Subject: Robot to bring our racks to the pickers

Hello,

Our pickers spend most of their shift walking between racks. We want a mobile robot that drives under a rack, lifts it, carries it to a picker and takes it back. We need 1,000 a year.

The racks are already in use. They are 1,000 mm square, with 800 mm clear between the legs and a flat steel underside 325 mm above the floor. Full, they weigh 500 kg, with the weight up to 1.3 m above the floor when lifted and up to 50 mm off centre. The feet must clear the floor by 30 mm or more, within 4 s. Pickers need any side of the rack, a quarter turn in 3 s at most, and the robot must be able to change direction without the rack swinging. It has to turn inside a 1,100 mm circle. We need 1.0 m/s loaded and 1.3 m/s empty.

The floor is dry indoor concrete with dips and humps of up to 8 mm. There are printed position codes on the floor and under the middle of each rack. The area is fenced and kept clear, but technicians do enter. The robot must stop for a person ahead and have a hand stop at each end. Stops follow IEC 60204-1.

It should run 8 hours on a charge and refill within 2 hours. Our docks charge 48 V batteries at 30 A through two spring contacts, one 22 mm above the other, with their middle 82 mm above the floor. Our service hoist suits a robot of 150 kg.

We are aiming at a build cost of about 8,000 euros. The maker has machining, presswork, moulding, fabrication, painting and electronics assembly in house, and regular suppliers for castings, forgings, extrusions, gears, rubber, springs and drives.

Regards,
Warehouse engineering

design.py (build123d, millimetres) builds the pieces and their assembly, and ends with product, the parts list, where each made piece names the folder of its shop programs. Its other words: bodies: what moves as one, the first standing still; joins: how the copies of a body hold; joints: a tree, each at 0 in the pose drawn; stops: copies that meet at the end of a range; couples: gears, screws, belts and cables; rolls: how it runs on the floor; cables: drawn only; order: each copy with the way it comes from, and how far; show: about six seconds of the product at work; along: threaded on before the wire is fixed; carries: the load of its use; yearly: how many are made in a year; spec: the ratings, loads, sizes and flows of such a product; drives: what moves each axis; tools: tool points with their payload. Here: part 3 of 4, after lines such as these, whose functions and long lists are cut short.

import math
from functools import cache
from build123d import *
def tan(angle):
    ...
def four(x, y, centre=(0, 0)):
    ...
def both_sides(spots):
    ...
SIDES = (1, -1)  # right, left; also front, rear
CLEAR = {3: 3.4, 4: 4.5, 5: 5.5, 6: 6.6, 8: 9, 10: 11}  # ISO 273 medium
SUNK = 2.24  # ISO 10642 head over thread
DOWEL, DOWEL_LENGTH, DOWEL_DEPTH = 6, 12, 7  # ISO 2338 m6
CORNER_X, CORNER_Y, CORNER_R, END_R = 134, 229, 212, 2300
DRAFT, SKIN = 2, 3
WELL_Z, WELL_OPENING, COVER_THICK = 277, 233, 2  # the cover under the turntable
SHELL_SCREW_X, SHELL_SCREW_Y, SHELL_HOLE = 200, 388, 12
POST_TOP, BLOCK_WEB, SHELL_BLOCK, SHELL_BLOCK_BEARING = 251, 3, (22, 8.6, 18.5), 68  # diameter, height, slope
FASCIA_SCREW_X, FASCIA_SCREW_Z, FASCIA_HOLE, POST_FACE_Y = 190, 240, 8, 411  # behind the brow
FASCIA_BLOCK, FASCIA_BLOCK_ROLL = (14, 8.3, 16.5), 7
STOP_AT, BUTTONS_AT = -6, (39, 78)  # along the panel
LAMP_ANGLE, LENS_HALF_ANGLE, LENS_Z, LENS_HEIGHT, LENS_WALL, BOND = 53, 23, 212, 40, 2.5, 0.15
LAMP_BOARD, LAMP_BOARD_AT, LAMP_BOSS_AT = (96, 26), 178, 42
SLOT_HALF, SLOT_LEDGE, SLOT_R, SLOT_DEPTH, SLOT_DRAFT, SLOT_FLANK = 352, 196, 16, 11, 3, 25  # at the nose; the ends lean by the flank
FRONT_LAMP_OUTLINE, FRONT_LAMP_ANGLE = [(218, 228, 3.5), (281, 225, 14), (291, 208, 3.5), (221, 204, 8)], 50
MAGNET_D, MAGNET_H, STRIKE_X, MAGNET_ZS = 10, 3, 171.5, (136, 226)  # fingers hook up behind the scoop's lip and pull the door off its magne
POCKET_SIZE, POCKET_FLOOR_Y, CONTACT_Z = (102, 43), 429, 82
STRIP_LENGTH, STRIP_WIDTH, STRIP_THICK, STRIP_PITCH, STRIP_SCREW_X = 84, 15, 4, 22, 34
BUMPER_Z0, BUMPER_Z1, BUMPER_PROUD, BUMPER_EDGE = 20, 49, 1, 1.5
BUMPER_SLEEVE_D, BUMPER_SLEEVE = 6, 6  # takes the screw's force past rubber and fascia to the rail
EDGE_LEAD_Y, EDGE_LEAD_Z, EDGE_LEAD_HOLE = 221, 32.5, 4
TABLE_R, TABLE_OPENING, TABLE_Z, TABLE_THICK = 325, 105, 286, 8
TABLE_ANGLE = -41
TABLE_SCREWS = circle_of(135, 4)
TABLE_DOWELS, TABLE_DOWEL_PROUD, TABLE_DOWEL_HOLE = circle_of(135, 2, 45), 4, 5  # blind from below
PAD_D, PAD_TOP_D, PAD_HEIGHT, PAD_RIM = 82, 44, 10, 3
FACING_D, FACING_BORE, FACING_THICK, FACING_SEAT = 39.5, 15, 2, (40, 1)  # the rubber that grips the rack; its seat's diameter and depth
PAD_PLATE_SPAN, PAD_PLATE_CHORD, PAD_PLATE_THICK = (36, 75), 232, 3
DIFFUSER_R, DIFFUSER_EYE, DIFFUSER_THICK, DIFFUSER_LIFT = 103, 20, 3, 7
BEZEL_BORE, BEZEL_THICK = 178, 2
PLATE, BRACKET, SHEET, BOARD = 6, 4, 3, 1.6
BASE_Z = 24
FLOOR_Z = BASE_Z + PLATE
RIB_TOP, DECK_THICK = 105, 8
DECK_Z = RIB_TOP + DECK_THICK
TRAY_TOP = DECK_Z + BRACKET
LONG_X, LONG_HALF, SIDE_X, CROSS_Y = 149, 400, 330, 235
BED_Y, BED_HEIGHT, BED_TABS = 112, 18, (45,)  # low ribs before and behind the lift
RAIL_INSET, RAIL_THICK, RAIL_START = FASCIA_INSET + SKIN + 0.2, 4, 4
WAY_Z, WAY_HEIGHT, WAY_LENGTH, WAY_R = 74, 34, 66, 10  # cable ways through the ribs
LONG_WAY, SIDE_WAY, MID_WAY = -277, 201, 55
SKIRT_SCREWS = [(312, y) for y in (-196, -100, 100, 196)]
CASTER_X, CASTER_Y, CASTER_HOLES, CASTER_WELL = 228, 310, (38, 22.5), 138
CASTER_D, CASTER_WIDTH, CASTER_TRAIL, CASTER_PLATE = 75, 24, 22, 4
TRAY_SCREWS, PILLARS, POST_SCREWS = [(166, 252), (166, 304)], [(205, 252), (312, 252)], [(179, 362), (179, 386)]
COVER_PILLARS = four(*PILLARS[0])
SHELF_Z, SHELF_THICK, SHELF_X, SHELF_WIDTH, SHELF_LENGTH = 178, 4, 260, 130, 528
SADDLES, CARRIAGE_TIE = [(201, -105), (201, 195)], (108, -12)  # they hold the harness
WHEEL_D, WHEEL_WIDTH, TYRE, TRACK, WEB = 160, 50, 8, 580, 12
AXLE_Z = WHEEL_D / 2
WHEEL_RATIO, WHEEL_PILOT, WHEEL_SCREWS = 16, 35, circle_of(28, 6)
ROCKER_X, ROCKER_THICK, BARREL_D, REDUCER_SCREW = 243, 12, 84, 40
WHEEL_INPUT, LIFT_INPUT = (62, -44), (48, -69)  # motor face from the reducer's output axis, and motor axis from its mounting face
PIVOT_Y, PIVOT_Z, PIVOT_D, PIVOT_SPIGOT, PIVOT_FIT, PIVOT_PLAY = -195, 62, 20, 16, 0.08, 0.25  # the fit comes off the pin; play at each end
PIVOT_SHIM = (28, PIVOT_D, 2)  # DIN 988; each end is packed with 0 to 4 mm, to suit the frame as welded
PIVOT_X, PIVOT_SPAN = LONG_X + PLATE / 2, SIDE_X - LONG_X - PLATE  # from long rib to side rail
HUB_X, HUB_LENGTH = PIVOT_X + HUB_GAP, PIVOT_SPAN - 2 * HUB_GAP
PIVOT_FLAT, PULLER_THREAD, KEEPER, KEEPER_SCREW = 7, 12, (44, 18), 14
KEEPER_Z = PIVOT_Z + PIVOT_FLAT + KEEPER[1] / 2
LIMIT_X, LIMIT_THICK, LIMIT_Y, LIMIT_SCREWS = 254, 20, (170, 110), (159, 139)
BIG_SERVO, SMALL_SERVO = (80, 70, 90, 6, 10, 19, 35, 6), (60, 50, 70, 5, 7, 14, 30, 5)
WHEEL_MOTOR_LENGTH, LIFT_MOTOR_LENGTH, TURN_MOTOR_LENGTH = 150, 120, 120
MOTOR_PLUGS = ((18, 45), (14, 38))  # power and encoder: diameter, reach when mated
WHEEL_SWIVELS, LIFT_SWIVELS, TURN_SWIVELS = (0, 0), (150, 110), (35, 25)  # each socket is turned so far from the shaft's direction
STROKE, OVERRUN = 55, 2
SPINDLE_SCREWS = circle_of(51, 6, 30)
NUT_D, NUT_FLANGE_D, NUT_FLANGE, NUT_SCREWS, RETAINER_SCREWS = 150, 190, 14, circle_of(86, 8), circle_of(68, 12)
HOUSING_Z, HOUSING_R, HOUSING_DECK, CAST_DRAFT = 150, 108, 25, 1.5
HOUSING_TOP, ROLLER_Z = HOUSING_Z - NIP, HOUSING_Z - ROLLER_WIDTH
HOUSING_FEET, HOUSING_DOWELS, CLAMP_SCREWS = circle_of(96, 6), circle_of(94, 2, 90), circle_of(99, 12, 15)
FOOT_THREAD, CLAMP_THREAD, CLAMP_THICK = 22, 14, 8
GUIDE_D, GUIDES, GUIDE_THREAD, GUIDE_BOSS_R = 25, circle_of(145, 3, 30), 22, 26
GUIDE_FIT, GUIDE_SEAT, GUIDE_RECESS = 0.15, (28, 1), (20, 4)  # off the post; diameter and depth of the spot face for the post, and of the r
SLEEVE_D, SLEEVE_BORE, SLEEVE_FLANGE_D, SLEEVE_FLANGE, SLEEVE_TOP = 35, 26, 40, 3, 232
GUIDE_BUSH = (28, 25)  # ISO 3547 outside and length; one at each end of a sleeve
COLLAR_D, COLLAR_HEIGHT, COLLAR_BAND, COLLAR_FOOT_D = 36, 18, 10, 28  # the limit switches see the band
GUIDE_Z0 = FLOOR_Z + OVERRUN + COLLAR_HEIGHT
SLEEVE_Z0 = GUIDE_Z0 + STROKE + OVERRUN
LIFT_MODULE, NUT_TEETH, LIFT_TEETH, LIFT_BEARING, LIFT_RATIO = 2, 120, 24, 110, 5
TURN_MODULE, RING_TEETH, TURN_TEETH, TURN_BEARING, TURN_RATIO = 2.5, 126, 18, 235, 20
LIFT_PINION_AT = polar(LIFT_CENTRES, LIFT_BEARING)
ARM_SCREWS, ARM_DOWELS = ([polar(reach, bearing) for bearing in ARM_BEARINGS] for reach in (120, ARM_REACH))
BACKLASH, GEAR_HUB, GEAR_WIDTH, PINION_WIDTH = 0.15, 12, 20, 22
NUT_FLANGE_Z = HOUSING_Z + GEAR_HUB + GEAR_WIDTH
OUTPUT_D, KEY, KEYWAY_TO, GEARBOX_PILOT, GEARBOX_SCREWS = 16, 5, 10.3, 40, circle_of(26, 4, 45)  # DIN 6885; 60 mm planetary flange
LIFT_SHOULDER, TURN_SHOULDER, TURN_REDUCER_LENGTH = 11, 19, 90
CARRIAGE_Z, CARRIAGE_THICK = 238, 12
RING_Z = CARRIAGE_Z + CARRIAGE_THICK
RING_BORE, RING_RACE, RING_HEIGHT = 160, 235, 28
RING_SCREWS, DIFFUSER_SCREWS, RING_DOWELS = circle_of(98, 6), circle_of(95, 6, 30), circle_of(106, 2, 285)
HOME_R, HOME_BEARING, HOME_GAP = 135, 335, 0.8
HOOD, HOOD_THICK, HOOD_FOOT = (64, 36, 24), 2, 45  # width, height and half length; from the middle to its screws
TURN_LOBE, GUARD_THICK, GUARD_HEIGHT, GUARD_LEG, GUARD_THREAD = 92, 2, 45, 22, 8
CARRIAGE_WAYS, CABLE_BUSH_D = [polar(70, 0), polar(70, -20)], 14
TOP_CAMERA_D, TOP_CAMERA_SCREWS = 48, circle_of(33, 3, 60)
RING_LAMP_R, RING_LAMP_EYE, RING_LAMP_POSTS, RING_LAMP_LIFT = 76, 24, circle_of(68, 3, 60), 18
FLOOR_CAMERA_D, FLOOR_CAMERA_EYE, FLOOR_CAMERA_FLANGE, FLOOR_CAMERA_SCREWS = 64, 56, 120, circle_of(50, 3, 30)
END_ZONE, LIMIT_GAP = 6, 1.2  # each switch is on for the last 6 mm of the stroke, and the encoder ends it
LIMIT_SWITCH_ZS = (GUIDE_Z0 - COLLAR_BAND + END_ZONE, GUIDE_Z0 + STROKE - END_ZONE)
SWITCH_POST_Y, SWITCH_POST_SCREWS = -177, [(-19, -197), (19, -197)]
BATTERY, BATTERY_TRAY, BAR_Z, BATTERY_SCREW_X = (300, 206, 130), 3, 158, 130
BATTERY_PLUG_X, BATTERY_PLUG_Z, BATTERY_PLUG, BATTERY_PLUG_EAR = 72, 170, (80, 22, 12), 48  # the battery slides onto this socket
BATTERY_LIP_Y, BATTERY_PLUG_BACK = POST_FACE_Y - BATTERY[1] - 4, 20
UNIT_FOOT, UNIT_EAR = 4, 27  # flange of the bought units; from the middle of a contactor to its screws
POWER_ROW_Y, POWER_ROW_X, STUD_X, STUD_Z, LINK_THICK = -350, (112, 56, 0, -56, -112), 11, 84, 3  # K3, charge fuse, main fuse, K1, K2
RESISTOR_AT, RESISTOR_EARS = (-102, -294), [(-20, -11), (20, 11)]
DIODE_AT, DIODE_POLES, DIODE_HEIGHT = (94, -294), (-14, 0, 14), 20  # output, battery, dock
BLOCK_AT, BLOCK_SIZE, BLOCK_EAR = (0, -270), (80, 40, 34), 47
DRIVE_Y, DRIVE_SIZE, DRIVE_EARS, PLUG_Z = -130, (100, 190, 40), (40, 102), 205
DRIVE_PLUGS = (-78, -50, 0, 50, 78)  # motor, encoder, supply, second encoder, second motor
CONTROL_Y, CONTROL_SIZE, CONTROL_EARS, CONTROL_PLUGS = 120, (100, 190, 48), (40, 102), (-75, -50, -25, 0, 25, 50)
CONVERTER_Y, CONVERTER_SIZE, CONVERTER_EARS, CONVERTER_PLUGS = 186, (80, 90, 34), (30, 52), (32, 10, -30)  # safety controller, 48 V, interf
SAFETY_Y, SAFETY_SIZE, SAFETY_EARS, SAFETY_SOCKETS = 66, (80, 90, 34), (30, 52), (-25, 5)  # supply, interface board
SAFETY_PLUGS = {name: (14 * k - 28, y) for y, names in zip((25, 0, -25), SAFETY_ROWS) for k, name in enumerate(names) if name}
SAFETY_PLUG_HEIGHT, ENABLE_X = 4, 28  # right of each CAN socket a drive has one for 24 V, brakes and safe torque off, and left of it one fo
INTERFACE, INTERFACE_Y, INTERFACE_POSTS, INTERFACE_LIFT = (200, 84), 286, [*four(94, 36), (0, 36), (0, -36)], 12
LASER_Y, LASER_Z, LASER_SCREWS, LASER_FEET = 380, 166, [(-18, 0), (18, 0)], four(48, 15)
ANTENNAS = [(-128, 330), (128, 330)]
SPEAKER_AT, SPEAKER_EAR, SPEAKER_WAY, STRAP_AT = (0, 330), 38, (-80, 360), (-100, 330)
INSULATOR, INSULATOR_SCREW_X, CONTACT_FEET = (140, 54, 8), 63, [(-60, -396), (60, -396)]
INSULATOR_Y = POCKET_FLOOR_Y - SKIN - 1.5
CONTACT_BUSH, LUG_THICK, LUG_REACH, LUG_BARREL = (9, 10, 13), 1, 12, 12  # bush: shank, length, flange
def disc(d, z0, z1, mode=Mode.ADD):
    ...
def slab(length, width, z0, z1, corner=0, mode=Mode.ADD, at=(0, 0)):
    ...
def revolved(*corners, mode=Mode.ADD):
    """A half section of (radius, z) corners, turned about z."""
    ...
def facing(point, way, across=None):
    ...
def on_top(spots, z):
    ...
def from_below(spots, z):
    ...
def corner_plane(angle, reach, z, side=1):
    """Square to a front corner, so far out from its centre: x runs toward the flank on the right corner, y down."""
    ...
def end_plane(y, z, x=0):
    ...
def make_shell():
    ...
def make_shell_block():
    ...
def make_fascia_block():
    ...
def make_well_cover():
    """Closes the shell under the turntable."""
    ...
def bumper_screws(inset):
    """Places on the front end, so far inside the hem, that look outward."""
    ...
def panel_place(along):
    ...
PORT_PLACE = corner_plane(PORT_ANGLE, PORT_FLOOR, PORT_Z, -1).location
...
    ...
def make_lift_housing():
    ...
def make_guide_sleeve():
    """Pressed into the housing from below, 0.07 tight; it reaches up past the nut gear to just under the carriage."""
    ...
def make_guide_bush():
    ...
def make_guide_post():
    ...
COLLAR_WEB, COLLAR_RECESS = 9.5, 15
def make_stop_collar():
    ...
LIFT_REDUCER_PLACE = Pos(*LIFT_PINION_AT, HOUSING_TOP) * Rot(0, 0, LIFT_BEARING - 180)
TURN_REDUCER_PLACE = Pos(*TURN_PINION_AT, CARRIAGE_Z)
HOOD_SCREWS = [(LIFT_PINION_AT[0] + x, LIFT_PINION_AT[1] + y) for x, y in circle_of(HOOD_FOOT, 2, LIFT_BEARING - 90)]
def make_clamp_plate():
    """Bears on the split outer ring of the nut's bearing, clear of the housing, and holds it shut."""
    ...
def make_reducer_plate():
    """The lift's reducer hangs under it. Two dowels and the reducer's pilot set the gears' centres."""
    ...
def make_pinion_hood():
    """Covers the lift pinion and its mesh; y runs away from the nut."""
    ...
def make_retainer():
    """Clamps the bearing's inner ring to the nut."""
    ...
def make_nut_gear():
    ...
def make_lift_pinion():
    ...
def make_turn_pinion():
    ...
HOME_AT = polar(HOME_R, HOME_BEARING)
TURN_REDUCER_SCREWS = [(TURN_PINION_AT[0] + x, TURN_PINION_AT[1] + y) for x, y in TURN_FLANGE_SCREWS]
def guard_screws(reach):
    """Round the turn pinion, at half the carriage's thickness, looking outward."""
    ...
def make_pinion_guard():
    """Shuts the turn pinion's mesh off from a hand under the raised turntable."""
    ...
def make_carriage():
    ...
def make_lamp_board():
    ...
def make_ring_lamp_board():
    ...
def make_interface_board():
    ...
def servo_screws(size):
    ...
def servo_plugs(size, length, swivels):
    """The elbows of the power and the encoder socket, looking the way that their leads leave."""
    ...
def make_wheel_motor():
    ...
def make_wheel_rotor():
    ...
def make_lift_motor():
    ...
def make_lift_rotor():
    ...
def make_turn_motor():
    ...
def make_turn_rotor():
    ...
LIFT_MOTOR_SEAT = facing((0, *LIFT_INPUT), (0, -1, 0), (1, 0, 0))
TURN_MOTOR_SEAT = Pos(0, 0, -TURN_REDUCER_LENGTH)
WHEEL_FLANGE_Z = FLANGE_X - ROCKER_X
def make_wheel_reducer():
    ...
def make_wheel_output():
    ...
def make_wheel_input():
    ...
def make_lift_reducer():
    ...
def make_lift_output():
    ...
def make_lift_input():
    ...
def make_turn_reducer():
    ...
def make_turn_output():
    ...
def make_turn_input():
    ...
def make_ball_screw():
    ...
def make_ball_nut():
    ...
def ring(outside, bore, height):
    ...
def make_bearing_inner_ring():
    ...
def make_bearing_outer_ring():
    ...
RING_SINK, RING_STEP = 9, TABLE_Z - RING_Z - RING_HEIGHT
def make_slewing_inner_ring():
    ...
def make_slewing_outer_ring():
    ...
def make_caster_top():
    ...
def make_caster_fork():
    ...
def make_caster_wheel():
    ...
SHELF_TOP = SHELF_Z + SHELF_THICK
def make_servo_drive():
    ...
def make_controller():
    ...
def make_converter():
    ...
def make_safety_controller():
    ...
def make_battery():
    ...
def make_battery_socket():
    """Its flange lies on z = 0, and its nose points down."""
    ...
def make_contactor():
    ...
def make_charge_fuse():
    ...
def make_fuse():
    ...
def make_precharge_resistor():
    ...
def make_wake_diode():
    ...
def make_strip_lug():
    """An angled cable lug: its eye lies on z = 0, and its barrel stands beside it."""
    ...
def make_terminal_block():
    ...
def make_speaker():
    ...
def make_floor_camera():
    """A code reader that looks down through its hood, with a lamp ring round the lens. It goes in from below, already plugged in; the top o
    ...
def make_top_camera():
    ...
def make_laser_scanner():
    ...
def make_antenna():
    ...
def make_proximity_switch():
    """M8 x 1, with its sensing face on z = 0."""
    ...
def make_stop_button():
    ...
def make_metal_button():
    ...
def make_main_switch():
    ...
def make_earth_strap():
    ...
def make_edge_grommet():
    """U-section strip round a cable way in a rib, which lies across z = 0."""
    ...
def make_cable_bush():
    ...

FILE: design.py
TIE_STUD = 4


def tie(stand, width, height, aside=0):
    """A loop of that size round cables along y, on a stand-off with an M4 stud."""
    with BuildPart() as holder:
        disc(4, -TIE_STUD, 0)
        disc(8, 0, stand + 1)
        with BuildSketch(Plane.XZ), Locations((aside, stand + 1.5 + height / 2)):
            RectangleRounded(width + 3, height + 3, 3.5)
            RectangleRounded(width, height, 2, mode=Mode.SUBTRACT)
        extrude(amount=2.5, both=True)
    return holder.part


def make_harness_saddle():
    return tie(35, 40, 43, -15)


def make_carriage_tie():
    return tie(11, 31, 9)


# Standard parts

@cache
def screw(standard, d, length):
    """The face that bears on the work, or the top of a countersunk head, is z = 0; the shank points down."""
    with BuildPart() as part:
        if standard == "ISO10642":
            top = 0
            revolved((0, 0), (SUNK * d / 2, 0), (d / 2, (1 - SUNK) * d / 2), (0, (1 - SUNK) * d / 2))
        elif standard == "ISO4762":
            top = d
            disc({4: 7, 5: 8.5, 6: 10, 8: 13}[d], 0, top)
            chamfer(part.edges().group_by(Axis.Z)[-1], d / 10)
        else:
            top, head = 0.55 * d, {3: 5.7, 4: 7.6, 5: 9.5, 6: 10.5, 8: 14, 10: 17.5}[d] / 2
            with BuildSketch(Plane.XZ):
                with BuildLine():
                    Polyline((0.4 * d, top), (0, top), (0, 0), (head, 0), (head, top / 6))
                    RadiusArc((head, top / 6), (0.4 * d, top), -head)
                make_face()
            revolve(axis=Axis.Z)
        revolved((0, 0), (d / 2, 0), (d / 2, 0.5 - length), (d / 2 - 0.5, -length), (0, -length))
        with BuildSketch(Plane.XY.offset(top)):
            RegularPolygon(d * (0.39 if standard == "ISO4762" else 0.31), 6, major_radius=False)
        extrude(amount=-0.4 * d, mode=Mode.SUBTRACT)
    return part.part


def make_lamp_screw():
    with BuildPart() as part:
        revolved((0, -9.5), (0.3, -9.5), (1.45, -7.2), (1.45, 0), (2.75, 0), (2.75, 1.4), (1.8, 2.4), (0, 2.4))
        slab(3, 0.7, 1.2, 2.4, mode=Mode.SUBTRACT)
        slab(0.7, 3, 1.2, 2.4, mode=Mode.SUBTRACT)
    return part.part


@cache
def hexagon(flats, height, bore):
    with BuildPart() as nut:
        with BuildSketch():
            RegularPolygon(flats / 2, 6, major_radius=False)
        extrude(amount=height)
        Hole(bore / 2)
    return nut.part


@cache
def pillar(flats, height, d, stud):
    """A hexagon spacer with a stud below and a thread above."""
    with BuildPart() as spacer:
        with BuildSketch():
            RegularPolygon(flats / 2, 6, major_radius=False)
        extrude(amount=height)
        disc(d, -stud, 0)
        disc(d, max(height - 2 * d, 1), height, Mode.SUBTRACT)
    return spacer.part


@cache
def pin(d, length, edge):
    with BuildPart() as part:
        disc(d, 0, length)
        chamfer(part.edges().filter_by(GeomType.CIRCLE), edge)
    return part.part


# Where things stand

HOME = Location()
HALF_TURN = Rot(0, 0, 180)
ENDS = [HOME, HALF_TURN]  # front, rear
CASTERS = four(CASTER_X, CASTER_Y)


def handed(z, thick, end=HOME):
    """A flat piece at one end of the robot, and the same turned over for the other side."""
    return [end * Pos(0, 0, z), end * Pos(0, 0, z + thick) * Rot(0, 180, 0)]


def upright(x, z, thick):
    """A flat piece stood on edge along y, with its middle plane at x."""
    return facing((x - thick / 2, 0, z), (1, 0, 0), (0, 1, 0))


def outward(side, x, y, z):
    """Looks away from the middle of the robot, on that side."""
    return facing((side * x, y, z), (side, 0, 0), (0, 0, -side))


AXLES = [outward(side, ROCKER_X, 0, AXLE_Z) for side in SIDES]
WHEEL_MOTORS = [facing((side * (ROCKER_X + WHEEL_INPUT[1]), WHEEL_INPUT[0], AXLE_Z), (0, -1, 0), (1, 0, 0)) for side in SIDES]
WHEELS = [axle * Pos(0, 0, WHEEL_FLANGE_Z) for axle in AXLES]
PIVOTS = [facing((side * PIVOT_X, PIVOT_Y, PIVOT_Z), (side, 0, 0), (0, 0, -1)) for side in SIDES]
HUBS = [outward(side, HUB_X, PIVOT_Y, PIVOT_Z) for side in SIDES]
KEEPERS = [facing((side * (SIDE_X + PLATE / 2), PIVOT_Y, KEEPER_Z), (side, 0, 0), (0, 1, 0)) for side in SIDES]
LIFT_MOTOR = LIFT_REDUCER_PLACE * LIFT_MOTOR_SEAT
TURN_MOTOR = TURN_REDUCER_PLACE * TURN_MOTOR_SEAT * HALF_TURN  # its sockets look away from the nut gear
NUT = Rot(0, 0, LIFT_BEARING)
LIFT_SHAFT = Pos(*LIFT_PINION_AT, HOUSING_TOP) * Rot(0, 0, LIFT_BEARING + 180 + 180 / LIFT_TEETH)
TURN_SHAFT = TURN_REDUCER_PLACE * Rot(0, 0, TURN_BEARING + 180 + (180 + (TURN_BEARING - TABLE_ANGLE) * RING_TEETH) / TURN_TEETH)
PINION_TOPS = [LIFT_SHAFT * Pos(0, 0, LIFT_SHOULDER + PINION_WIDTH), TURN_SHAFT * Pos(0, 0, TURN_SHOULDER + PINION_WIDTH)]
TABLE = Rot(0, 0, TABLE_ANGLE)
TABLE_TOP = TABLE_Z + TABLE_THICK
PAD_Z = TABLE_TOP + PAD_PLATE_THICK
FACING_Z = PAD_Z + PAD_HEIGHT - FACING_SEAT[1]
PAD_PLATES = [Pos(0, 0, TABLE_TOP), Pos(0, 0, PAD_Z) * Rot(180, 0, 0), Pos(0, 0, PAD_Z) * Rot(0, 180, 0), Pos(0, 0, TABLE_TOP) * HALF_TURN]
INTERFACE_Z = TRAY_TOP + INTERFACE_LIFT
DIFFUSER_Z = RING_Z + RING_HEIGHT + DIFFUSER_LIFT
RING_LAMP_Z = RING_Z + RING_LAMP_LIFT
LENSES = [end * Pos(corner_plane(LAMP_ANGLE, -back, LENS_Z, side).origin) * Rot(0, 0, 90 - side * (90 - angle)) for end, back, angle in zip(ENDS, (SLOT_DEPTH, 0), (FRONT_LAMP_ANGLE, LAMP_ANGLE)) for side in SIDES]
LAMPS = [lens * facing((LAMP_BOARD_AT - BOARD, 0, 0), (1, 0, 0), (0, 1, 0)) for lens in LENSES]
STOPS = [end * panel_place(STOP_AT) for end in ENDS]
BUTTONS = [end * panel_place(u) for end in ENDS for u in BUTTONS_AT]
SHELL_BLOCKS = [Pos(x, y, POST_TOP) * Rot(0, 0, math.copysign(90 - math.copysign(90 - SHELL_BLOCK_BEARING, x), y)) for x, y in four(SHELL_SCREW_X, SHELL_SCREW_Y)]
FASCIA_BLOCKS = [end * place * Pos(0, 0, -BLOCK_WEB) * Rot(0, 0, side * (90 - FASCIA_BLOCK_ROLL) - 90) for end in ENDS for side, place in zip(SIDES, FASCIA_SCREWS)]
SAFETY = Pos(-SHELF_X, SAFETY_Y, SHELF_TOP) * HALF_TURN
MAIN_SWITCH = HALF_TURN * PORT_PLACE
CONTACTS = HALF_TURN * end_plane(INSULATOR_Y, CONTACT_Z).location
STRIP_SCREWS = four(STRIP_SCREW_X, STRIP_PITCH / 2)
STRIP_LUGS = [CONTACTS * facing((x, y, -CONTACT_BUSH[1]), (0, 0, -1), (-x, 0, 0)) for x, y in STRIP_SCREWS[1:3]]
STRIP_WASHERS = [CONTACTS * facing((x, y, -CONTACT_BUSH[1] - LUG_THICK * (k in (1, 2))), (0, 0, -1)) for k, (x, y) in enumerate(STRIP_SCREWS)]
PACK_Z = DECK_Z + BATTERY_TRAY
STUDS = [(x + side * STUD_X, POWER_ROW_Y) for x in POWER_ROW_X for side in SIDES]
LIMIT_SWITCHES = [facing((0, GUIDES[2][1] - COLLAR_D / 2 - LIMIT_GAP, z), (0, 1, 0)) for z in LIMIT_SWITCH_ZS]
HOME_SWITCH = Pos(*HOME_AT, RING_Z + RING_STEP - 5 - HOME_GAP)  # under the head of the flag screw
BATTERY_SOCKET = end_plane(BATTERY_TRAY - BATTERY_LIP_Y, BATTERY_PLUG_Z, BATTERY_PLUG_X).location
RIB_WAYS = [*(facing((side * LONG_X, LONG_WAY, WAY_Z), (1, 0, 0), (0, 1, 0)) for side in SIDES), *(end_plane(-CROSS_Y, WAY_Z, x).location for x in (SIDE_WAY, -SIDE_WAY, MID_WAY))]
SHELF_PILLARS = both_sides([(x, s * y) for x, y in PILLARS for s in SIDES])
SHELF_UNIT_SCREWS = [*four(*DRIVE_EARS, (SHELF_X, DRIVE_Y)), *four(*DRIVE_EARS, (-SHELF_X, DRIVE_Y)), *four(*CONTROL_EARS, (SHELF_X, CONTROL_Y)),
                     *four(*CONVERTER_EARS, (-SHELF_X, CONVERTER_Y)), *four(*SAFETY_EARS, (-SHELF_X, SAFETY_Y))]
INTERFACE_SPOTS = [(x, INTERFACE_Y + y) for x, y in INTERFACE_POSTS]


def behind(place, depth):
    """The back of a wall of that depth, looking away from it."""
    return place * Pos(0, 0, -depth) * Rot(180, 0, 0)


def placed(shape, places):
    return [place * shape for place in places]


def motor_screws(seats, size):
    return [behind(seat * Pos(x, y), size[4]) for seat in seats for x, y in servo_screws(size)]


def cap(d, length, places):
    return placed(screw("ISO4762", d, length), places)


def button_head(d, length, places):
    return placed(screw("ISO7380", d, length), places)


def countersunk(d, length, places):
    return placed(screw("ISO10642", d, length), places)


if __name__ == "__main__":
    assembly = Compound(children=[
        Pos(0, 0, BASE_Z) * make_base_plate(),  # Base plate-1
        *placed(make_long_rib(), [upright(side * LONG_X, FLOOR_Z, PLATE) for side in SIDES]),  # Long rib
        *placed(make_cross_rib(), [Rot(0, 0, 90) * upright(side * CROSS_Y, FLOOR_Z, PLATE) for side in SIDES]),  # Cross rib
        *placed(make_bed_rib(), [Rot(0, 0, 90) * upright(side * BED_Y, FLOOR_Z, PLATE) for side in SIDES]),  # Bed rib
        *placed(make_side_rail(), [upright(side * SIDE_X, FLOOR_Z, PLATE) for side in SIDES]),  # Side rail
        *placed(make_bumper_rail(), ENDS),  # Bumper rail
        *placed(make_caster_plate(), handed(RIB_TOP, DECK_THICK)),  # Caster plate
        *placed(make_deck_plate(), handed(RIB_TOP, DECK_THICK, HALF_TURN)),  # Deck plate
        *placed(make_edge_grommet(), RIB_WAYS),  # Edge grommet
        *placed(make_skirt(), ENDS),  # Skirt
        *button_head(5, 8, from_below(both_sides(SKIRT_SCREWS), BASE_Z - SHEET)),  # Skirt screw
        *placed(make_caster_top(), on_top(CASTERS, 0)),  # Caster top
        *placed(make_caster_fork(), on_top(CASTERS, 0)),  # Caster fork
        *placed(make_caster_wheel(), [facing((x + side * 6, y - CASTER_TRAIL, CASTER_D / 2), (side, 0, 0)) for x, y in CASTERS for side in SIDES]),  # Caster wheel
        *cap(8, 12, from_below([spot for caster in CASTERS for spot in four(*CASTER_HOLES, caster)], RIB_TOP - CASTER_PLATE)),  # Caster screw
        Pos(*STRAP_AT, BASE_Z) * make_earth_strap(),  # Earth strap-1
        *button_head(5, 8, from_below([STRAP_AT], BASE_Z - 2)),  # Strap screw

        *placed(make_rocker(), [upright(side * (ROCKER_X + ROCKER_THICK / 2), AXLE_Z, ROCKER_THICK) for side in SIDES]),  # Rocker
        *placed(make_rocker_hub(), HUBS),  # Rocker hub
        *placed(make_caster_seat(), [Pos(side * CASTER_X, -CASTER_Y, RIB_TOP) * end for side, end in zip(SIDES, ENDS)]),  # Caster seat
        *placed(make_pivot_bush(), [place for hub in HUBS for place in (hub * Pos(0, 0, HUB_LENGTH), behind(hub, 0))]),  # Pivot bush
        *placed(ring(*PIVOT_SHIM), [pivot * Pos(0, 0, z) for pivot in PIVOTS for z in (0, PIVOT_SPAN - PIVOT_SHIM[2])]),  # Pivot shim
        *placed(make_pivot_pin(), PIVOTS),  # Pivot pin
        *placed(make_pin_keeper(), KEEPERS),  # Pin keeper
        *button_head(5, 10, [keeper * Pos(s * KEEPER_SCREW, 0, BRACKET) for keeper in KEEPERS for s in SIDES]),  # Keeper screw
        *placed(make_limit_block(), [upright(side * LIMIT_X, FLOOR_Z, LIMIT_THICK) for side in SIDES]),  # Limit block
        *button_head(8, 16, from_below(LIMIT_BLOCK_SCREWS, BASE_Z)),  # Limit block screw
        *placed(make_wheel_reducer(), AXLES),  # Wheel reducer
        *placed(make_wheel_output(), AXLES),  # Wheel reducer output
        *placed(make_wheel_input(), WHEEL_MOTORS),  # Wheel reducer input
        *cap(6, 20, [axle * Pos(x, y, ROCKER_THICK) for axle in AXLES for x, y in four(REDUCER_SCREW, REDUCER_SCREW)]),  # Wheel reducer screw
        *placed(make_wheel_motor(), WHEEL_MOTORS),  # Wheel motor
        *placed(make_wheel_rotor(), WHEEL_MOTORS),  # Wheel motor rotor
        *cap(6, 20, motor_screws(WHEEL_MOTORS, BIG_SERVO)),  # Wheel motor screw
        *placed(make_wheel_hub(), WHEELS),  # Wheel hub
        *placed(make_tyre(), [wheel * Pos(0, 0, WEB - WHEEL_WIDTH / 2) for wheel in WHEELS]),  # Tyre
        *button_head(8, 25, [wheel * Pos(x, y, WEB) for wheel in WHEELS for x, y in WHEEL_SCREWS]),  # Wheel screw

        HOME * make_lift_housing(),  # Lift housing-1
        *placed(pin(DOWEL, DOWEL_LENGTH, 0.6), on_top(HOUSING_DOWELS, FLOOR_Z + DOWEL_DEPTH - DOWEL_LENGTH)),  # Housing dowel
        *button_head(8, 25, from_below(HOUSING_FEET, BASE_Z)),  # Housing screw
        *placed(make_guide_sleeve(), on_top(GUIDES, SLEEVE_Z0)),  # Guide sleeve
        *placed(make_guide_bush(), on_top(GUIDES, SLEEVE_Z0) + on_top(GUIDES, SLEEVE_TOP - GUIDE_BUSH[1])),  # Guide bush
        *placed(pin(DOWEL, DOWEL_LENGTH, 0.6), on_top(ARM_DOWELS, HOUSING_TOP - DOWEL_DEPTH)),  # Reducer plate dowel
        Pos(0, 0, ROLLER_Z) * make_bearing_outer_ring(),  # Nut bearing outer ring-1
        Pos(0, 0, ROLLER_Z) * make_bearing_inner_ring(),  # Nut bearing inner ring-1
        Pos(0, 0, HOUSING_Z) * make_clamp_plate(),  # Clamp plate-1
        *button_head(5, 20, on_top(CLAMP_SCREWS, HOUSING_Z + CLAMP_THICK)),  # Clamp screw
        Pos(0, 0, HOUSING_TOP) * make_reducer_plate(),  # Reducer plate-1
        *button_head(6, 16, on_top(ARM_SCREWS, HOUSING_TOP + PLATE)),  # Reducer plate screw
        NUT * Pos(0, 0, HOUSING_Z) * make_nut_gear(),  # Nut gear-1
        NUT * make_ball_nut(),  # Ball nut-1
        HOME * make_ball_screw(),  # Ball screw-1
        *cap(6, 30, [NUT * place for place in on_top(NUT_SCREWS, NUT_FLANGE_Z + NUT_FLANGE)]),  # Nut screw
        NUT * Pos(0, 0, ROLLER_Z - PLATE) * make_retainer(),  # Retainer-1
        *cap(4, 14, [NUT * place for place in from_below(RETAINER_SCREWS, ROLLER_Z - PLATE)]),  # Retainer screw
        LIFT_REDUCER_PLACE * make_lift_reducer(),  # Lift reducer-1
        LIFT_SHAFT * make_lift_output(),  # Lift reducer output-1
        LIFT_MOTOR * make_lift_input(),  # Lift reducer input-1
        *button_head(5, 16, [LIFT_REDUCER_PLACE * place for place in on_top(GEARBOX_SCREWS, PLATE)]),  # Lift reducer screw
        LIFT_MOTOR * make_lift_motor(),  # Lift motor-1
        LIFT_MOTOR * make_lift_rotor(),  # Lift motor rotor-1
        LIFT_SHAFT * Pos(0, 0, LIFT_SHOULDER) * make_lift_pinion(),  # Lift pinion-1
        Pos(*LIFT_PINION_AT, HOUSING_TOP + PLATE) * Rot(0, 0, LIFT_BEARING - 90) * make_pinion_hood(),  # Pinion hood-1
        *button_head(4, 8, on_top(HOOD_SCREWS, HOUSING_TOP + PLATE + HOOD_THICK)),  # Hood screw
        Pos(0, 0, CARRIAGE_Z) * make_carriage(),  # Carriage-1
        *cap(8, 25, on_top(SPINDLE_SCREWS, RING_Z)),  # Carriage screw
        *placed(make_guide_post(), on_top(GUIDES, GUIDE_Z0)),  # Guide post
        *button_head(10, 25, on_top(GUIDES, RING_Z - GUIDE_RECESS[1])),  # Guide screw
        *placed(make_stop_collar(), on_top(GUIDES, GUIDE_Z0 - COLLAR_HEIGHT)),  # Stop collar
        *cap(8, 25, from_below(GUIDES, GUIDE_Z0 - COLLAR_WEB)),  # Collar screw
        TURN_REDUCER_PLACE * make_turn_reducer(),  # Turn reducer-1
        TURN_SHAFT * make_turn_output(),  # Turn reducer output-1
        TURN_MOTOR * make_turn_input(),  # Turn reducer input-1
        *button_head(5, 20, on_top(TURN_REDUCER_SCREWS, RING_Z)),  # Turn reducer screw
        TURN_MOTOR * make_turn_motor(),  # Turn motor-1
        TURN_MOTOR * make_turn_rotor(),  # Turn motor rotor-1
        *cap(5, 16, motor_screws([LIFT_MOTOR, TURN_MOTOR], SMALL_SERVO)),  # Motor screw
        TURN_SHAFT * Pos(0, 0, TURN_SHOULDER) * make_turn_pinion(),  # Turn pinion-1
        *placed(ring(22, 6.6, 2), PINION_TOPS),  # Pinion washer
        *button_head(6, 12, [top * Pos(0, 0, 2) for top in PINION_TOPS]),  # Pinion screw
        Pos(0, 0, CARRIAGE_Z) * make_pinion_guard(),  # Pinion guard-1
        *button_head(4, 8, [Pos(0, 0, CARRIAGE_Z) * place for place in guard_screws(TURN_LOBE / 2 + GUARD_THICK)]),  # Guard screw
        *placed(make_cable_bush(), from_below(CARRIAGE_WAYS, CARRIAGE_Z) + on_top([SPEAKER_WAY], TRAY_TOP)),  # Cable bush
        Pos(*CARRIAGE_TIE, CARRIAGE_Z) * Rot(180, 0, 90) * make_carriage_tie(),  # Carriage tie-1
        *placed(pin(DOWEL, DOWEL_LENGTH, 0.6), on_top(RING_DOWELS, RING_Z + DOWEL_DEPTH - DOWEL_LENGTH)),  # Ring dowel
        Pos(0, 0, RING_Z) * make_slewing_inner_ring(),  # Slewing inner ring-1
        TABLE * Pos(0, 0, RING_Z + RING_STEP) * make_slewing_outer_ring(),  # Slewing outer ring-1
        *cap(8, 30, on_top(RING_SCREWS, RING_Z + RING_HEIGHT - RING_SINK)),  # Ring screw
        *cap(5, 8, from_below([HOME_AT], RING_Z + RING_STEP)),  # Home flag screw
        Pos(0, 0, RING_Z) * make_top_camera(),  # Top camera-1
        *cap(4, 12, on_top(TOP_CAMERA_SCREWS, RING_Z + UNIT_FOOT)),  # Top camera screw
        *placed(pillar(5.5, RING_LAMP_LIFT, 3, 6), on_top(RING_LAMP_POSTS, RING_Z)),  # Ring lamp spacer
        Pos(0, 0, RING_LAMP_Z) * make_ring_lamp_board(),  # Ring lamp board-1
        *placed(pillar(7, DIFFUSER_LIFT, 4, 6), on_top(DIFFUSER_SCREWS, RING_Z + RING_HEIGHT)),  # Diffuser spacer
        Pos(0, 0, DIFFUSER_Z) * make_diffuser(),  # Diffuser-1
        Pos(0, 0, DIFFUSER_Z + DIFFUSER_THICK) * make_diffuser_bezel(),  # Diffuser bezel-1
        *button_head(4, 10, on_top(DIFFUSER_SCREWS, DIFFUSER_Z + DIFFUSER_THICK + BEZEL_THICK)),  # Diffuser screw
        *placed(pin(DOWEL, DOWEL_LENGTH, 0.6), [TABLE * place for place in on_top(TABLE_DOWELS, TABLE_Z + TABLE_DOWEL_PROUD - DOWEL_LENGTH)]),  # Table dowel
        TABLE * Pos(0, 0, TABLE_Z) * make_turntable(),  # Turntable-1
        *button_head(8, 20, [TABLE * place for place in on_top(TABLE_SCREWS, TABLE_TOP)]),  # Turntable screw
        *placed(make_pad_plate(), [TABLE * place for place in PAD_PLATES]),  # Pad plate
        *cap(5, 10, [TABLE * place for place in on_top(PAD_SCREWS, PAD_Z)]),  # Pad plate screw
        *placed(make_pad(), [TABLE * place for place in on_top(PADS, PAD_Z)]),  # Pad
        *countersunk(6, 20, [TABLE * place for place in on_top(PADS, FACING_Z)]),  # Pad screw
        *placed(make_pad_facing(), [TABLE * place for place in on_top(PADS, FACING_Z)]),  # Pad facing

        Pos(0, 0, BASE_Z) * make_floor_camera(),  # Floor camera-1
        *countersunk(4, 10, from_below(FLOOR_CAMERA_SCREWS, BASE_Z - UNIT_FOOT)),  # Floor camera screw
        *placed(make_contactor(), on_top([(POWER_ROW_X[k], POWER_ROW_Y) for k in (0, 3, 4)], FLOOR_Z)),  # Contactor
        Pos(POWER_ROW_X[1], POWER_ROW_Y, FLOOR_Z) * make_charge_fuse(),  # Charge fuse-1
        Pos(POWER_ROW_X[2], POWER_ROW_Y, FLOOR_Z) * make_fuse(),  # Main fuse-1
        Pos(*RESISTOR_AT, FLOOR_Z) * make_precharge_resistor(),  # Precharge resistor-1
        Pos(*DIODE_AT, FLOOR_Z) * make_wake_diode(),  # Wake diode-1
        *placed(make_link_bar(), on_top([((a + b) / 2, POWER_ROW_Y) for a, b in zip(POWER_ROW_X, POWER_ROW_X[1:])], STUD_Z)),  # Link bar
        *placed(hexagon(10, 5.2, 6), [Pos(x, y, STUD_Z + LINK_THICK * (0 < k < len(STUDS) - 1)) for k, (x, y) in enumerate(STUDS)]),  # Stud nut
        Pos(*BLOCK_AT, FLOOR_Z) * make_terminal_block(),  # Terminal block-1
        Pos(*SPEAKER_AT, FLOOR_Z) * make_speaker(),  # Speaker-1

        *cap(4, 10, on_top(FLOOR_UNIT_SCREWS, FLOOR_Z + UNIT_FOOT)),  # Floor unit screw
        HOME * make_switch_bracket(),  # Switch bracket-1
        HOME * make_contact_bracket(),  # Contact bracket-1
        *cap(5, 10, on_top(SWITCH_POST_SCREWS + CONTACT_FEET, FLOOR_Z + BRACKET)),  # Bracket screw
        *placed(make_proximity_switch(), [*LIMIT_SWITCHES, HOME_SWITCH]),  # Proximity switch
        *placed(hexagon(13, 4, 8), [*(facing((0, SWITCH_POST_Y - BRACKET, z), (0, -1, 0), (1, 0, 0)) for z in LIMIT_SWITCH_ZS), *from_below([HOME_AT], CARRIAGE_Z)]),  # Switch nut
        CONTACTS * Pos(0, 0, -INSULATOR[2]) * make_insulator(),  # Insulator-1
        *button_head(4, 12, [CONTACTS * Pos(side * INSULATOR_SCREW_X, 0) for side in SIDES]),  # Insulator screw
        *placed(make_charging_strip(), [CONTACTS * Pos(0, side * STRIP_PITCH / 2) for side in SIDES]),  # Charging strip
        *countersunk(4, 20, [CONTACTS * place for place in on_top(STRIP_SCREWS, STRIP_THICK)]),  # Strip screw
        *placed(make_contact_bush(), [CONTACTS * place for place in on_top(STRIP_SCREWS, -CONTACT_BUSH[1])]),  # Contact bush
        *placed(make_strip_lug(), STRIP_LUGS),  # Strip lug
        *placed(ring(9, 4.3, 1), STRIP_WASHERS),  # Strip washer
        *placed(hexagon(7, 3.2, 4), [place * Pos(0, 0, 1) for place in STRIP_WASHERS]),  # Strip nut
        HALF_TURN * Pos(0, 0, DECK_Z) * make_battery_tray(),  # Battery tray-1
        BATTERY_SOCKET * make_battery_socket(),  # Battery socket-1
        *button_head(4, 8, [behind(BATTERY_SOCKET * Pos(side * BATTERY_PLUG_EAR, 0), BATTERY_TRAY) for side in SIDES]),  # Socket screw
        Pos(0, 0, DECK_Z) * make_front_tray(),  # Front tray-1
        *button_head(6, 10, on_top(both_sides(TRAY_SCREWS), TRAY_TOP)),  # Tray screw
        *placed(make_guide_packer(), handed(PACK_Z, SHEET, HALF_TURN)),  # Guide packer
        *placed(make_battery_guide(), handed(PACK_Z + SHEET, BRACKET, HALF_TURN)),  # Battery guide
        *button_head(6, 20, [HALF_TURN * place for place in on_top(both_sides(TRAY_SCREWS), PACK_Z + SHEET + BRACKET)]),  # Battery guide screw
        *placed(make_right_post(), ENDS),  # Right post
        *placed(make_left_post(), ENDS),  # Left post
        *button_head(6, 12, [end * place for end in ENDS for place in on_top(both_sides(POST_SCREWS), DECK_Z + BRACKET)]),  # Post screw
        Pos(0, BATTERY[1] / 2 - POST_FACE_Y, PACK_Z) * make_battery(),  # Battery-1
        HALF_TURN * end_plane(POST_FACE_Y, BAR_Z).location * make_battery_bar(),  # Battery bar-1
        *cap(4, 8, [HALF_TURN * end_plane(POST_FACE_Y + SHEET, BAR_Z, side * x).location for x in (BATTERY_SCREW_X, STRIKE_X) for side in SIDES]),  # Battery bar screw
        *placed(pillar(10, SHELF_Z - DECK_Z, 6, 8), on_top(SHELF_PILLARS, DECK_Z)),  # Shelf pillar
        *placed(make_shelf(), [Pos(0, 0, SHELF_Z), Pos(0, 0, SHELF_TOP) * Rot(0, 180, 0)]),  # Shelf
        *placed(pillar(10, WELL_Z - SHELF_TOP, 6, 12), on_top(COVER_PILLARS, SHELF_TOP)),  # Cover pillar
        *placed(make_harness_saddle(), [Pos(side * x, y, SHELF_TOP) * end for side, end in zip(SIDES, ENDS) for x, y in SADDLES]),  # Harness saddle
        Pos(0, 0, WELL_Z) * make_well_cover(),  # Well cover-1
        *button_head(6, 12, on_top(four(*PILLARS[1]), SHELF_TOP) + on_top(COVER_PILLARS, WELL_Z + COVER_THICK)),  # Shelf screw
        *placed(make_servo_drive(), [Pos(side * SHELF_X, DRIVE_Y, SHELF_TOP) * end for side, end in zip(SIDES, ENDS)]),  # Servo drive
        Pos(SHELF_X, CONTROL_Y, SHELF_TOP) * make_controller(),  # Controller-1
        Pos(-SHELF_X, CONVERTER_Y, SHELF_TOP) * HALF_TURN * make_converter(),  # Converter-1
        SAFETY * make_safety_controller(),  # Safety controller-1
        *cap(4, 8, on_top(SHELF_UNIT_SCREWS, SHELF_TOP + UNIT_FOOT)),  # Shelf unit screw
        *placed(pillar(5.5, INTERFACE_LIFT, 3, 6), on_top(INTERFACE_SPOTS, TRAY_TOP)),  # Board spacer
        Pos(0, INTERFACE_Y, INTERFACE_Z) * make_interface_board(),  # Interface board-1
        *button_head(3, 6, on_top(INTERFACE_SPOTS, INTERFACE_Z + BOARD) + on_top(RING_LAMP_POSTS, RING_LAMP_Z + BOARD)),  # Board screw
        Pos(0, LASER_Y, TRAY_TOP) * make_laser_bracket(),  # Laser bracket-1
        Pos(0, LASER_Y, LASER_Z) * make_laser_scanner(),  # Laser scanner-1
        *cap(4, 8, [Pos(0, LASER_Y) * place for place in from_below(LASER_SCREWS, LASER_Z - SHEET) + on_top(LASER_FEET, TRAY_TOP + SHEET)]),  # Laser screw
        *placed(make_antenna(), on_top(ANTENNAS, TRAY_TOP)),  # Antenna
        *placed(hexagon(10, 5.2, 6), from_below(ANTENNAS, DECK_Z)),  # Antenna nut

        HOME * make_front_fascia(),  # Front fascia-1
        HALF_TURN * make_rear_fascia(),  # Rear fascia-1
        *placed(make_fascia_block(), FASCIA_BLOCKS),  # Fascia block
        *button_head(4, 8, [end * place for end in ENDS for place in FASCIA_SCREWS]),  # Fascia screw
        *placed(make_lens(), LENSES),  # Lens
        *placed(make_lamp_board(), LAMPS),  # Lamp board
        *placed(make_lamp_screw(), [behind(lamp * Pos(side * LAMP_BOSS_AT, 0), 0) for lamp in LAMPS for side in SIDES]),  # Lamp screw
        *placed(make_stop_button(), STOPS),  # Stop button
        *placed(hexagon(27, 5, 22), [behind(place, SKIN) for place in STOPS]),  # Stop button nut
        *placed(make_metal_button(), BUTTONS),  # Metal button
        *placed(hexagon(19, 3, 16), [behind(place, SKIN) for place in BUTTONS]),  # Metal button nut
        MAIN_SWITCH * make_main_switch(),  # Main switch-1
        behind(MAIN_SWITCH, SKIN) * ring(25, 20, 3),  # Main switch nut-1
        *placed(make_bumper(), ENDS),  # Bumper
        *placed(make_safety_edge(), ENDS),  # Safety edge
        *countersunk(4, 16, [end * place for end in ENDS for place in bumper_screws(RAIL_INSET - BUMPER_SLEEVE - 2.25)]),  # Bumper screw
        *placed(ring(BUMPER_SLEEVE_D, CLEAR[4], BUMPER_SLEEVE), [end * place for end in ENDS for place in bumper_screws(RAIL_INSET)]),  # Bumper sleeve
        HOME * make_shell(),  # Shell-1
        *placed(make_shell_block(), SHELL_BLOCKS),  # Shell block
        *button_head(4, 8, on_top(four(SHELL_SCREW_X, SHELL_SCREW_Y), POST_TOP + BLOCK_WEB)),  # Shell screw
        HALF_TURN * make_door(),  # Door-1
        *placed(pin(MAGNET_D, MAGNET_H, 0.2), [HALF_TURN * end_plane(POST_FACE_Y, z, side * STRIKE_X).location for side in SIDES for z in MAGNET_ZS]),  # Door magnet
    ])

# Wiring
#
# Supply rails
#   48 V, 100 A (150 A for seconds): battery, its socket, main fuse, then contactors K1 and K2 in series, and the terminal block (16 mm2).
#     From there each servo drive has a slow 50 A fuse and 2 x 6 mm2.
#     K1 shuts first and charges the drives through 22 ohm across K2 (2.5 A at most); K2 follows when they report a full bus.
#   48 V, 30 A charge: lower strip, contactor K3 (shut only when docked), 40 A charge fuse, battery; the upper strip returns to the terminal block (10 mm2).
#     Strip, copper bush and lug are clamped face to face under a spring washer.
#   48 V, 2 A: 5 A fuse beside the main fuse, wake diode, terminal block and converter, which the main switch turns on through the interface board.
#     The wake diode's second input is the lower strip: the dock, or a rescue pack clipped to the strips, powers a flat robot, which can then shut K3 or free its wheels.
#   24 V, 2.1 A: converter to the interface board, which feeds K3's coil, lamps, switches, the brake release, and the controller, which feeds cameras and laser.
#   24 V, 2.5 A: converter to the safety controller, which feeds the coils of K1 and K2, the brakes and, unswitched, the drives' logic and encoders.
#   5 V and 3.3 V, 0.5 A: made on the interface board.
# Drivers and inputs
#   Right servo drive: right wheel motor (19 A, peak 57 A) and lift motor (11 A, peak 33 A). Left servo drive: left wheel motor and turn motor.
#   Each motor has a power lead, which also carries its brake pair, and an encoder lead.
#   Safety controller: both contacts of each stop button, the two safety edges, the laser's fields, both wheels' speeds, the mirror contacts of K1 and K2,
#     and the first metal button at each end, which puts the controller's own 24 V on its restart input.
#   Interface board: K3's coil, four lamps, ring lamp and speaker; through optocouplers, two lift limits, home, K3's mirror contact, the release and the stop's state (24 V when stopped).
#     Each pin-out has a plug of its own series or pin count, so a lead fits no socket that would harm it.
#   Controller: CAN to the drives, the battery and the interface board; Ethernet with power to both cameras and the laser; two antennas.
# Speeds and stops
#   A 500 kg rack with its weight 1.3 m up tips on its pads at 2.08 m/s2, and at 1.56 m/s2 if it is loaded 50 off centre.
#   Laden: 1.2 m/s, starting at 0.5 and stopping at 0.6 m/s2, with the wheels held to rated torque. Empty, with the lift down: 1.5 m/s and 1.5 m/s2.
#   Every stop runs down that ramp, which the safety controller watches, before the torque goes off and the brakes fall in (IEC 60204-1, category 1).
#     If the ramp or the supply fails, they fall in at once: 470 N, or 0.7 m/s2 laden.
#   The wheels' speed chooses the laser's protective field: 1.6 m, 0.6 m below 0.6 m/s, and 0.25 m, no wider than the robot, below 0.3 m/s for queues and under racks.
#     A warning field slows the robot before that. A laser stop leaves K1 and K2 shut, and the robot goes on by itself when the field has been clear for 2 s.
#   A stop button or an edge also opens K1 and K2, and latches: it needs a press on a restart button, and both contactors seen open. The encoders stay alive.
#   The second metal button at each end frees the two wheel brakes while it is held, whatever the stop's state: 24 V runs through it and the board's copper
#     to the drives' release input, and to the safety controller, which keeps the torque off. Lift and turntable stay braked. With no supply, a tow of 600 N slips the brakes.
#   The robot works in a fenced field with a clear floor. It backs only to dock, at 0.05 m/s, from which it stops within the edge's 6 mm.

BEND = 3.6  # cable diameters
PLUG_HEIGHT, PLUG_PITCH, PLUG_ROW = 7, 16, 22
PLUG_ROWS = (["supply", "safety", "rear left lamp", "rear right lamp", "K3", None, "ring lamp", "lower limit", "upper limit", "home", "controller"],
             [None, "rear release", None, "front left lamp", "speaker", None, "main switch", "front right lamp", "brakes", "front release", None])
BOARD_PLUGS = {name: ((k - 5) * PLUG_PITCH, row * PLUG_ROW) for row, names in zip((-1, 1), PLUG_ROWS) for k, name in enumerate(names) if name}
SOCKET_BACK_Y = BATTERY_TRAY - BATTERY_LIP_Y + BATTERY_PLUG_BACK
TRUNK_X, SOCKET_X, RISER_Y = 186, SHELF_X - DRIVE_SIZE[0] / 2 - 10, -219
LUG_LEVEL, LOW_WAY, HIGH_WAY = FLOOR_Z + BLOCK_SIZE[2], WAY_Z - 5, WAY_Z + 9


def laid(d, *corners, body="frame"):
    """Points and directions along a run of straights, with its corners rounded."""
    points = [Vector(corner) for corner in corners]
    ways = [(b - a).normalized() for a, b in zip(points, points[1:])]
    run = [(points[0], ways[0])]
    for corner, before, after in zip(points[1:], ways, ways[1:]):
        reach = BEND * d * tan(before.get_angle(after) / 2)
        run += [(corner - before * reach, before), (corner + after * reach, after)]
    run.append((points[-1], ways[-1]))
    kept = [stop for stop, onward in zip(run, run[1:]) if (onward[0] - stop[0]).length > 1] + run[-1:]
    return [[body, [round(v, 1) for v in point], [round(v, 3) for v in way]] for point, way in kept]


def lead(d, colour, *corners, moving=()):
    """A cable along the frame; `moving` is its part on a moving body, from which it hangs free to the first corner."""
    return {"d": d, "finish": f"{colour} rubber", "through": [*moving, *laid(d, *corners)]}


def out_of(place, z, length):
    """From a plug at z on the axis of `place`, straight on by length."""
    return [(place * Pos(0, 0, z + step)).position for step in (0, length)]


def motor_plugs(seat, size, length, swivels, onward):
    """For the power and the encoder lead: where it leaves its plug, and a point so far straight on."""
    return [out_of(seat * elbow, reach, step) for elbow, (_, reach), step in zip(servo_plugs(size, length, swivels), MOTOR_PLUGS, onward)]


def to_board(name, z, from_x=None):
    x, y = BOARD_PLUGS[name]
    corners = [(from_x, INTERFACE_Y + y, z), (x, INTERFACE_Y + y, z), (x, INTERFACE_Y + y, INTERFACE_Z + BOARD + PLUG_HEIGHT)]
    return corners[from_x is None:]


def to_socket(side, y, from_x):
    return [(side * from_x, y, PLUG_Z), (side * SOCKET_X, y, PLUG_Z)]


def from_button(k):
    return out_of(BUTTONS[k], -28, -20)


def coil(k, side, y, z, x):
    """From the plug for a contactor's coil and mirror contact, through the ribs to the foot of a riser."""
    start = POWER_ROW_X[k] + 12
    return [(start, POWER_ROW_Y + 24, FLOOR_Z + 22), (start, -296, FLOOR_Z + 22), (side * 132, y, z), (side * x, y, z), (side * x, RISER_Y, z)]


def power_cables():
    plug_y, drop_y, stud_z, (block_x, block_y) = SOCKET_BACK_Y, -149, STUD_Z + 5, BLOCK_AT
    plus, minus = BATTERY_PLUG_X - 4, BATTERY_PLUG_X - 28
    (resistor_x, resistor_y), feed_y = RESISTOR_AT, CONVERTER_Y - CONVERTER_PLUGS[1]

    def to_diode(pole, z):
        return [(DIODE_AT[0] + DIODE_POLES[pole], DIODE_AT[1], level) for level in (z, FLOOR_Z + DIODE_HEIGHT)]

    return [
        lead(8, "red", (plus, plug_y, BATTERY_PLUG_Z), (plus, drop_y, BATTERY_PLUG_Z), (plus, drop_y, HIGH_WAY), (plus, -300, HIGH_WAY), (STUDS[3][0] + 3, POWER_ROW_Y + 5, stud_z + 2)),
        lead(8, "black", (minus, plug_y, BATTERY_PLUG_Z), (minus, drop_y, BATTERY_PLUG_Z), (minus, drop_y, LOW_WAY), (minus, -232, LOW_WAY), (block_x + 10, block_y + 12, LUG_LEVEL + 4)),
        lead(8, "red", (STUDS[9][0] + 4, POWER_ROW_Y + 4, stud_z), (-84, -312, stud_z + 4), (block_x - 24, block_y - 10, LUG_LEVEL + 4)),
        lead(6, "red", *out_of(STRIP_LUGS[1], LUG_BARREL, 24), (100, -380, stud_z), (STUDS[0][0], POWER_ROW_Y - 6, stud_z)),
        lead(6, "black", *out_of(STRIP_LUGS[0], LUG_BARREL, 8), (-26, -368, 104), (-26, -330, 104), (block_x + 8, block_y - 10, LUG_LEVEL + 3)),
        lead(3, "red", (block_x + 24, block_y - 10, LUG_LEVEL + 2), *to_diode(0, LUG_LEVEL + 2)),
        lead(3, "red", (STUDS[5][0], POWER_ROW_Y + 24, FLOOR_Z + 42), (STUDS[5][0], -314, FLOOR_Z + 42), *to_diode(1, FLOOR_Z + 42)),
        lead(3, "red", (STUDS[0][0] - 2, POWER_ROW_Y + 5, stud_z), *to_diode(2, stud_z)),
        *(lead(3, "red", (resistor_x + side * 29, resistor_y, FLOOR_Z + 12), (resistor_x + side * 29, resistor_y, 58), (x, -316, 70), (x, -330, stud_z), (STUDS[k][0] + side * 3, POWER_ROW_Y + 5, stud_z))
          for side, x, k in ((1, -84, 8), (-1, -132, 9))),
        *(lead(9, "orange", (block_x + side * 24, block_y, LOW_WAY), (side * 188, block_y, LOW_WAY), (side * 165, DRIVE_Y, 116), *to_socket(side, DRIVE_Y, 165)) for side in SIDES),
        lead(6, "black", (block_x - 8, block_y + 10, LUG_LEVEL + 3), (-60, -256, WAY_Z), (-180, -256, WAY_Z), (-166, PIVOT_Y, 88), (-152, -140, 125), (-152, -10, 135), (-165, 40, 170),
             (-165, 120, 175), (-165, feed_y, PLUG_Z), (-SOCKET_X - 10, feed_y, PLUG_Z)),
    ]


def motor_cables():
    rear_motor, rear_encoder, _, front_encoder, front_motor = (DRIVE_Y + y for y in DRIVE_PLUGS)
    cables = []
    for side, seat, body in zip(SIDES, WHEEL_MOTORS, ("right rocker", "left rocker")):
        power, encoder = motor_plugs(seat, BIG_SERVO, WHEEL_MOTOR_LENGTH, WHEEL_SWIVELS, (8, 10))
        cables += [lead(8, "orange", (side * 190, -50, 156), (side * 190, -135, 142), (side * 168, rear_motor, 142), *to_socket(side, rear_motor, 168), moving=laid(8, *power, body=body)),
                   lead(6, "green", (side * 178, 20, 162), (side * 178, rear_encoder, 160), *to_socket(side, rear_encoder, 178),
                        moving=laid(6, *encoder, (side * 180, 122, 134), (side * 180, 105, 134), body=body))]
    power, encoder = motor_plugs(LIFT_MOTOR, SMALL_SERVO, LIFT_MOTOR_LENGTH, LIFT_SWIVELS, (12, 14))
    cables += [lead(8, "orange", *power, (167, 125, 182), (167, 30, 178), *to_socket(1, front_motor, 167)),
               lead(6, "green", *encoder, (156, 108, 160), (157, 30, 166), *to_socket(1, front_encoder, 157))]
    power, encoder = motor_plugs(TURN_MOTOR, SMALL_SERVO, TURN_MOTOR_LENGTH, TURN_SWIVELS, (29, 64))
    x, level = power[1].X, encoder[1].Z + STROKE / 2  # both leads lie level near half stroke
    return cables + [lead(8, "orange", (x, front_motor - 29, PLUG_Z), *to_socket(-1, front_motor, -x), moving=laid(8, *power, power[1] + Vector(0, 29), body="carriage")),
                     lead(6, "green", (x, front_encoder - 22, level), (x, front_encoder, level), *to_socket(-1, front_encoder, -x), moving=laid(6, *encoder, encoder[1] + Vector(0, 22), body="carriage"))]


def safety_cables():
    def to_safety(name, z):
        plug = (SAFETY * Pos(*SAFETY_PLUGS[name], SAFETY_SIZE[2] + SAFETY_PLUG_HEIGHT)).position
        return [(plug.X, plug.Y, z), plug]

    def trunk(x, y, z, name):
        """Along the left side and through the saddle at that end."""
        return [(-x, y, z), (-x, SADDLES[1][1] - 20 if y > 0 else SAFETY_Y, z), *to_safety(name, z)]

    def across(aside, behind, z):
        """From the back of the right drive to the back of the left."""
        return [(side * SHELF_X + aside, *corner) for side in SIDES for corner in [(rear, PLUG_Z), (rear - behind, PLUG_Z), (rear - behind, z)][::side]]

    def edge(end, x):
        return [(-CORNER_X - CORNER_R - BUMPER_PROUD, end * EDGE_LEAD_Y, EDGE_LEAD_Z), (-x, end * EDGE_LEAD_Y, EDGE_LEAD_Z)]

    front, rear = (DRIVE_Y + s * (DRIVE_SIZE[1] / 2 + 10) for s in SIDES)
    flank, outlet, (inlet, board) = -SOCKET_X - 10, CONVERTER_Y - CONVERTER_PLUGS[0], (SAFETY_Y - y for y in SAFETY_SOCKETS)
    return [
        lead(5, "black", (flank, outlet, PLUG_Z), (-TRUNK_X, outlet, PLUG_Z), (-TRUNK_X, inlet, PLUG_Z), (flank, inlet, PLUG_Z)),
        lead(4, "grey", (flank, board, PLUG_Z), (-170, board, PLUG_Z), (-170, 120, 224), *to_board("safety", 224, -170)),
        *(lead(6, "yellow", (x, front, PLUG_Z), (x, front + 22, PLUG_Z), (x, front + 22, 250), *to_safety(name, 250)) for x, name in ((ENABLE_X - SHELF_X, "drives"), (-ENABLE_X - SHELF_X, "wheel speeds"))),
        lead(6, "yellow", *across(-ENABLE_X, 39, 265)), lead(5, "yellow", *across(ENABLE_X, 49, 264)),
        lead(3, "yellow", *from_button(0), (190, 326, 186), (140, 290, 262), (110, 220, 262), (-200, 220, 262), (-200, 175, 254), *to_safety("front restart", 254)),
        lead(3, "yellow", *from_button(2), (-178, -281, 170), *trunk(172, -272, 231, "rear restart")),
        lead(5, "yellow", *out_of(STOPS[0], -46, -22), (160, 250, 190), (130, 228, 242), *trunk(170, 228, 242, "front stop")),
        lead(5, "yellow", *out_of(STOPS[1], -46, -26), *trunk(194, -300, 238, "rear stop")),
        lead(5, "yellow", (-15, LASER_Y - 33, LASER_Z + 16), (-15, 326, LASER_Z + 16), (-28, 238, 249), *trunk(177, 238, 249, "laser")),
        lead(3, "yellow", *edge(1, 160), (-160, EDGE_LEAD_Y, 160), (-192, 236, 190), *trunk(194, 236, 249, "front edge")),
        lead(3, "yellow", *edge(-1, 158), (-158, -EDGE_LEAD_Y, 264), *trunk(200, -150, 259, "rear edge")),
        lead(4, "grey", *coil(3, -1, -278, HIGH_WAY - 3, TRUNK_X + 4), *trunk(TRUNK_X - 6, RISER_Y, 244, "K1")),
        lead(4, "grey", *coil(4, -1, -284, HIGH_WAY + 2, TRUNK_X + 10), *trunk(TRUNK_X, RISER_Y, 250, "K2")),
    ]
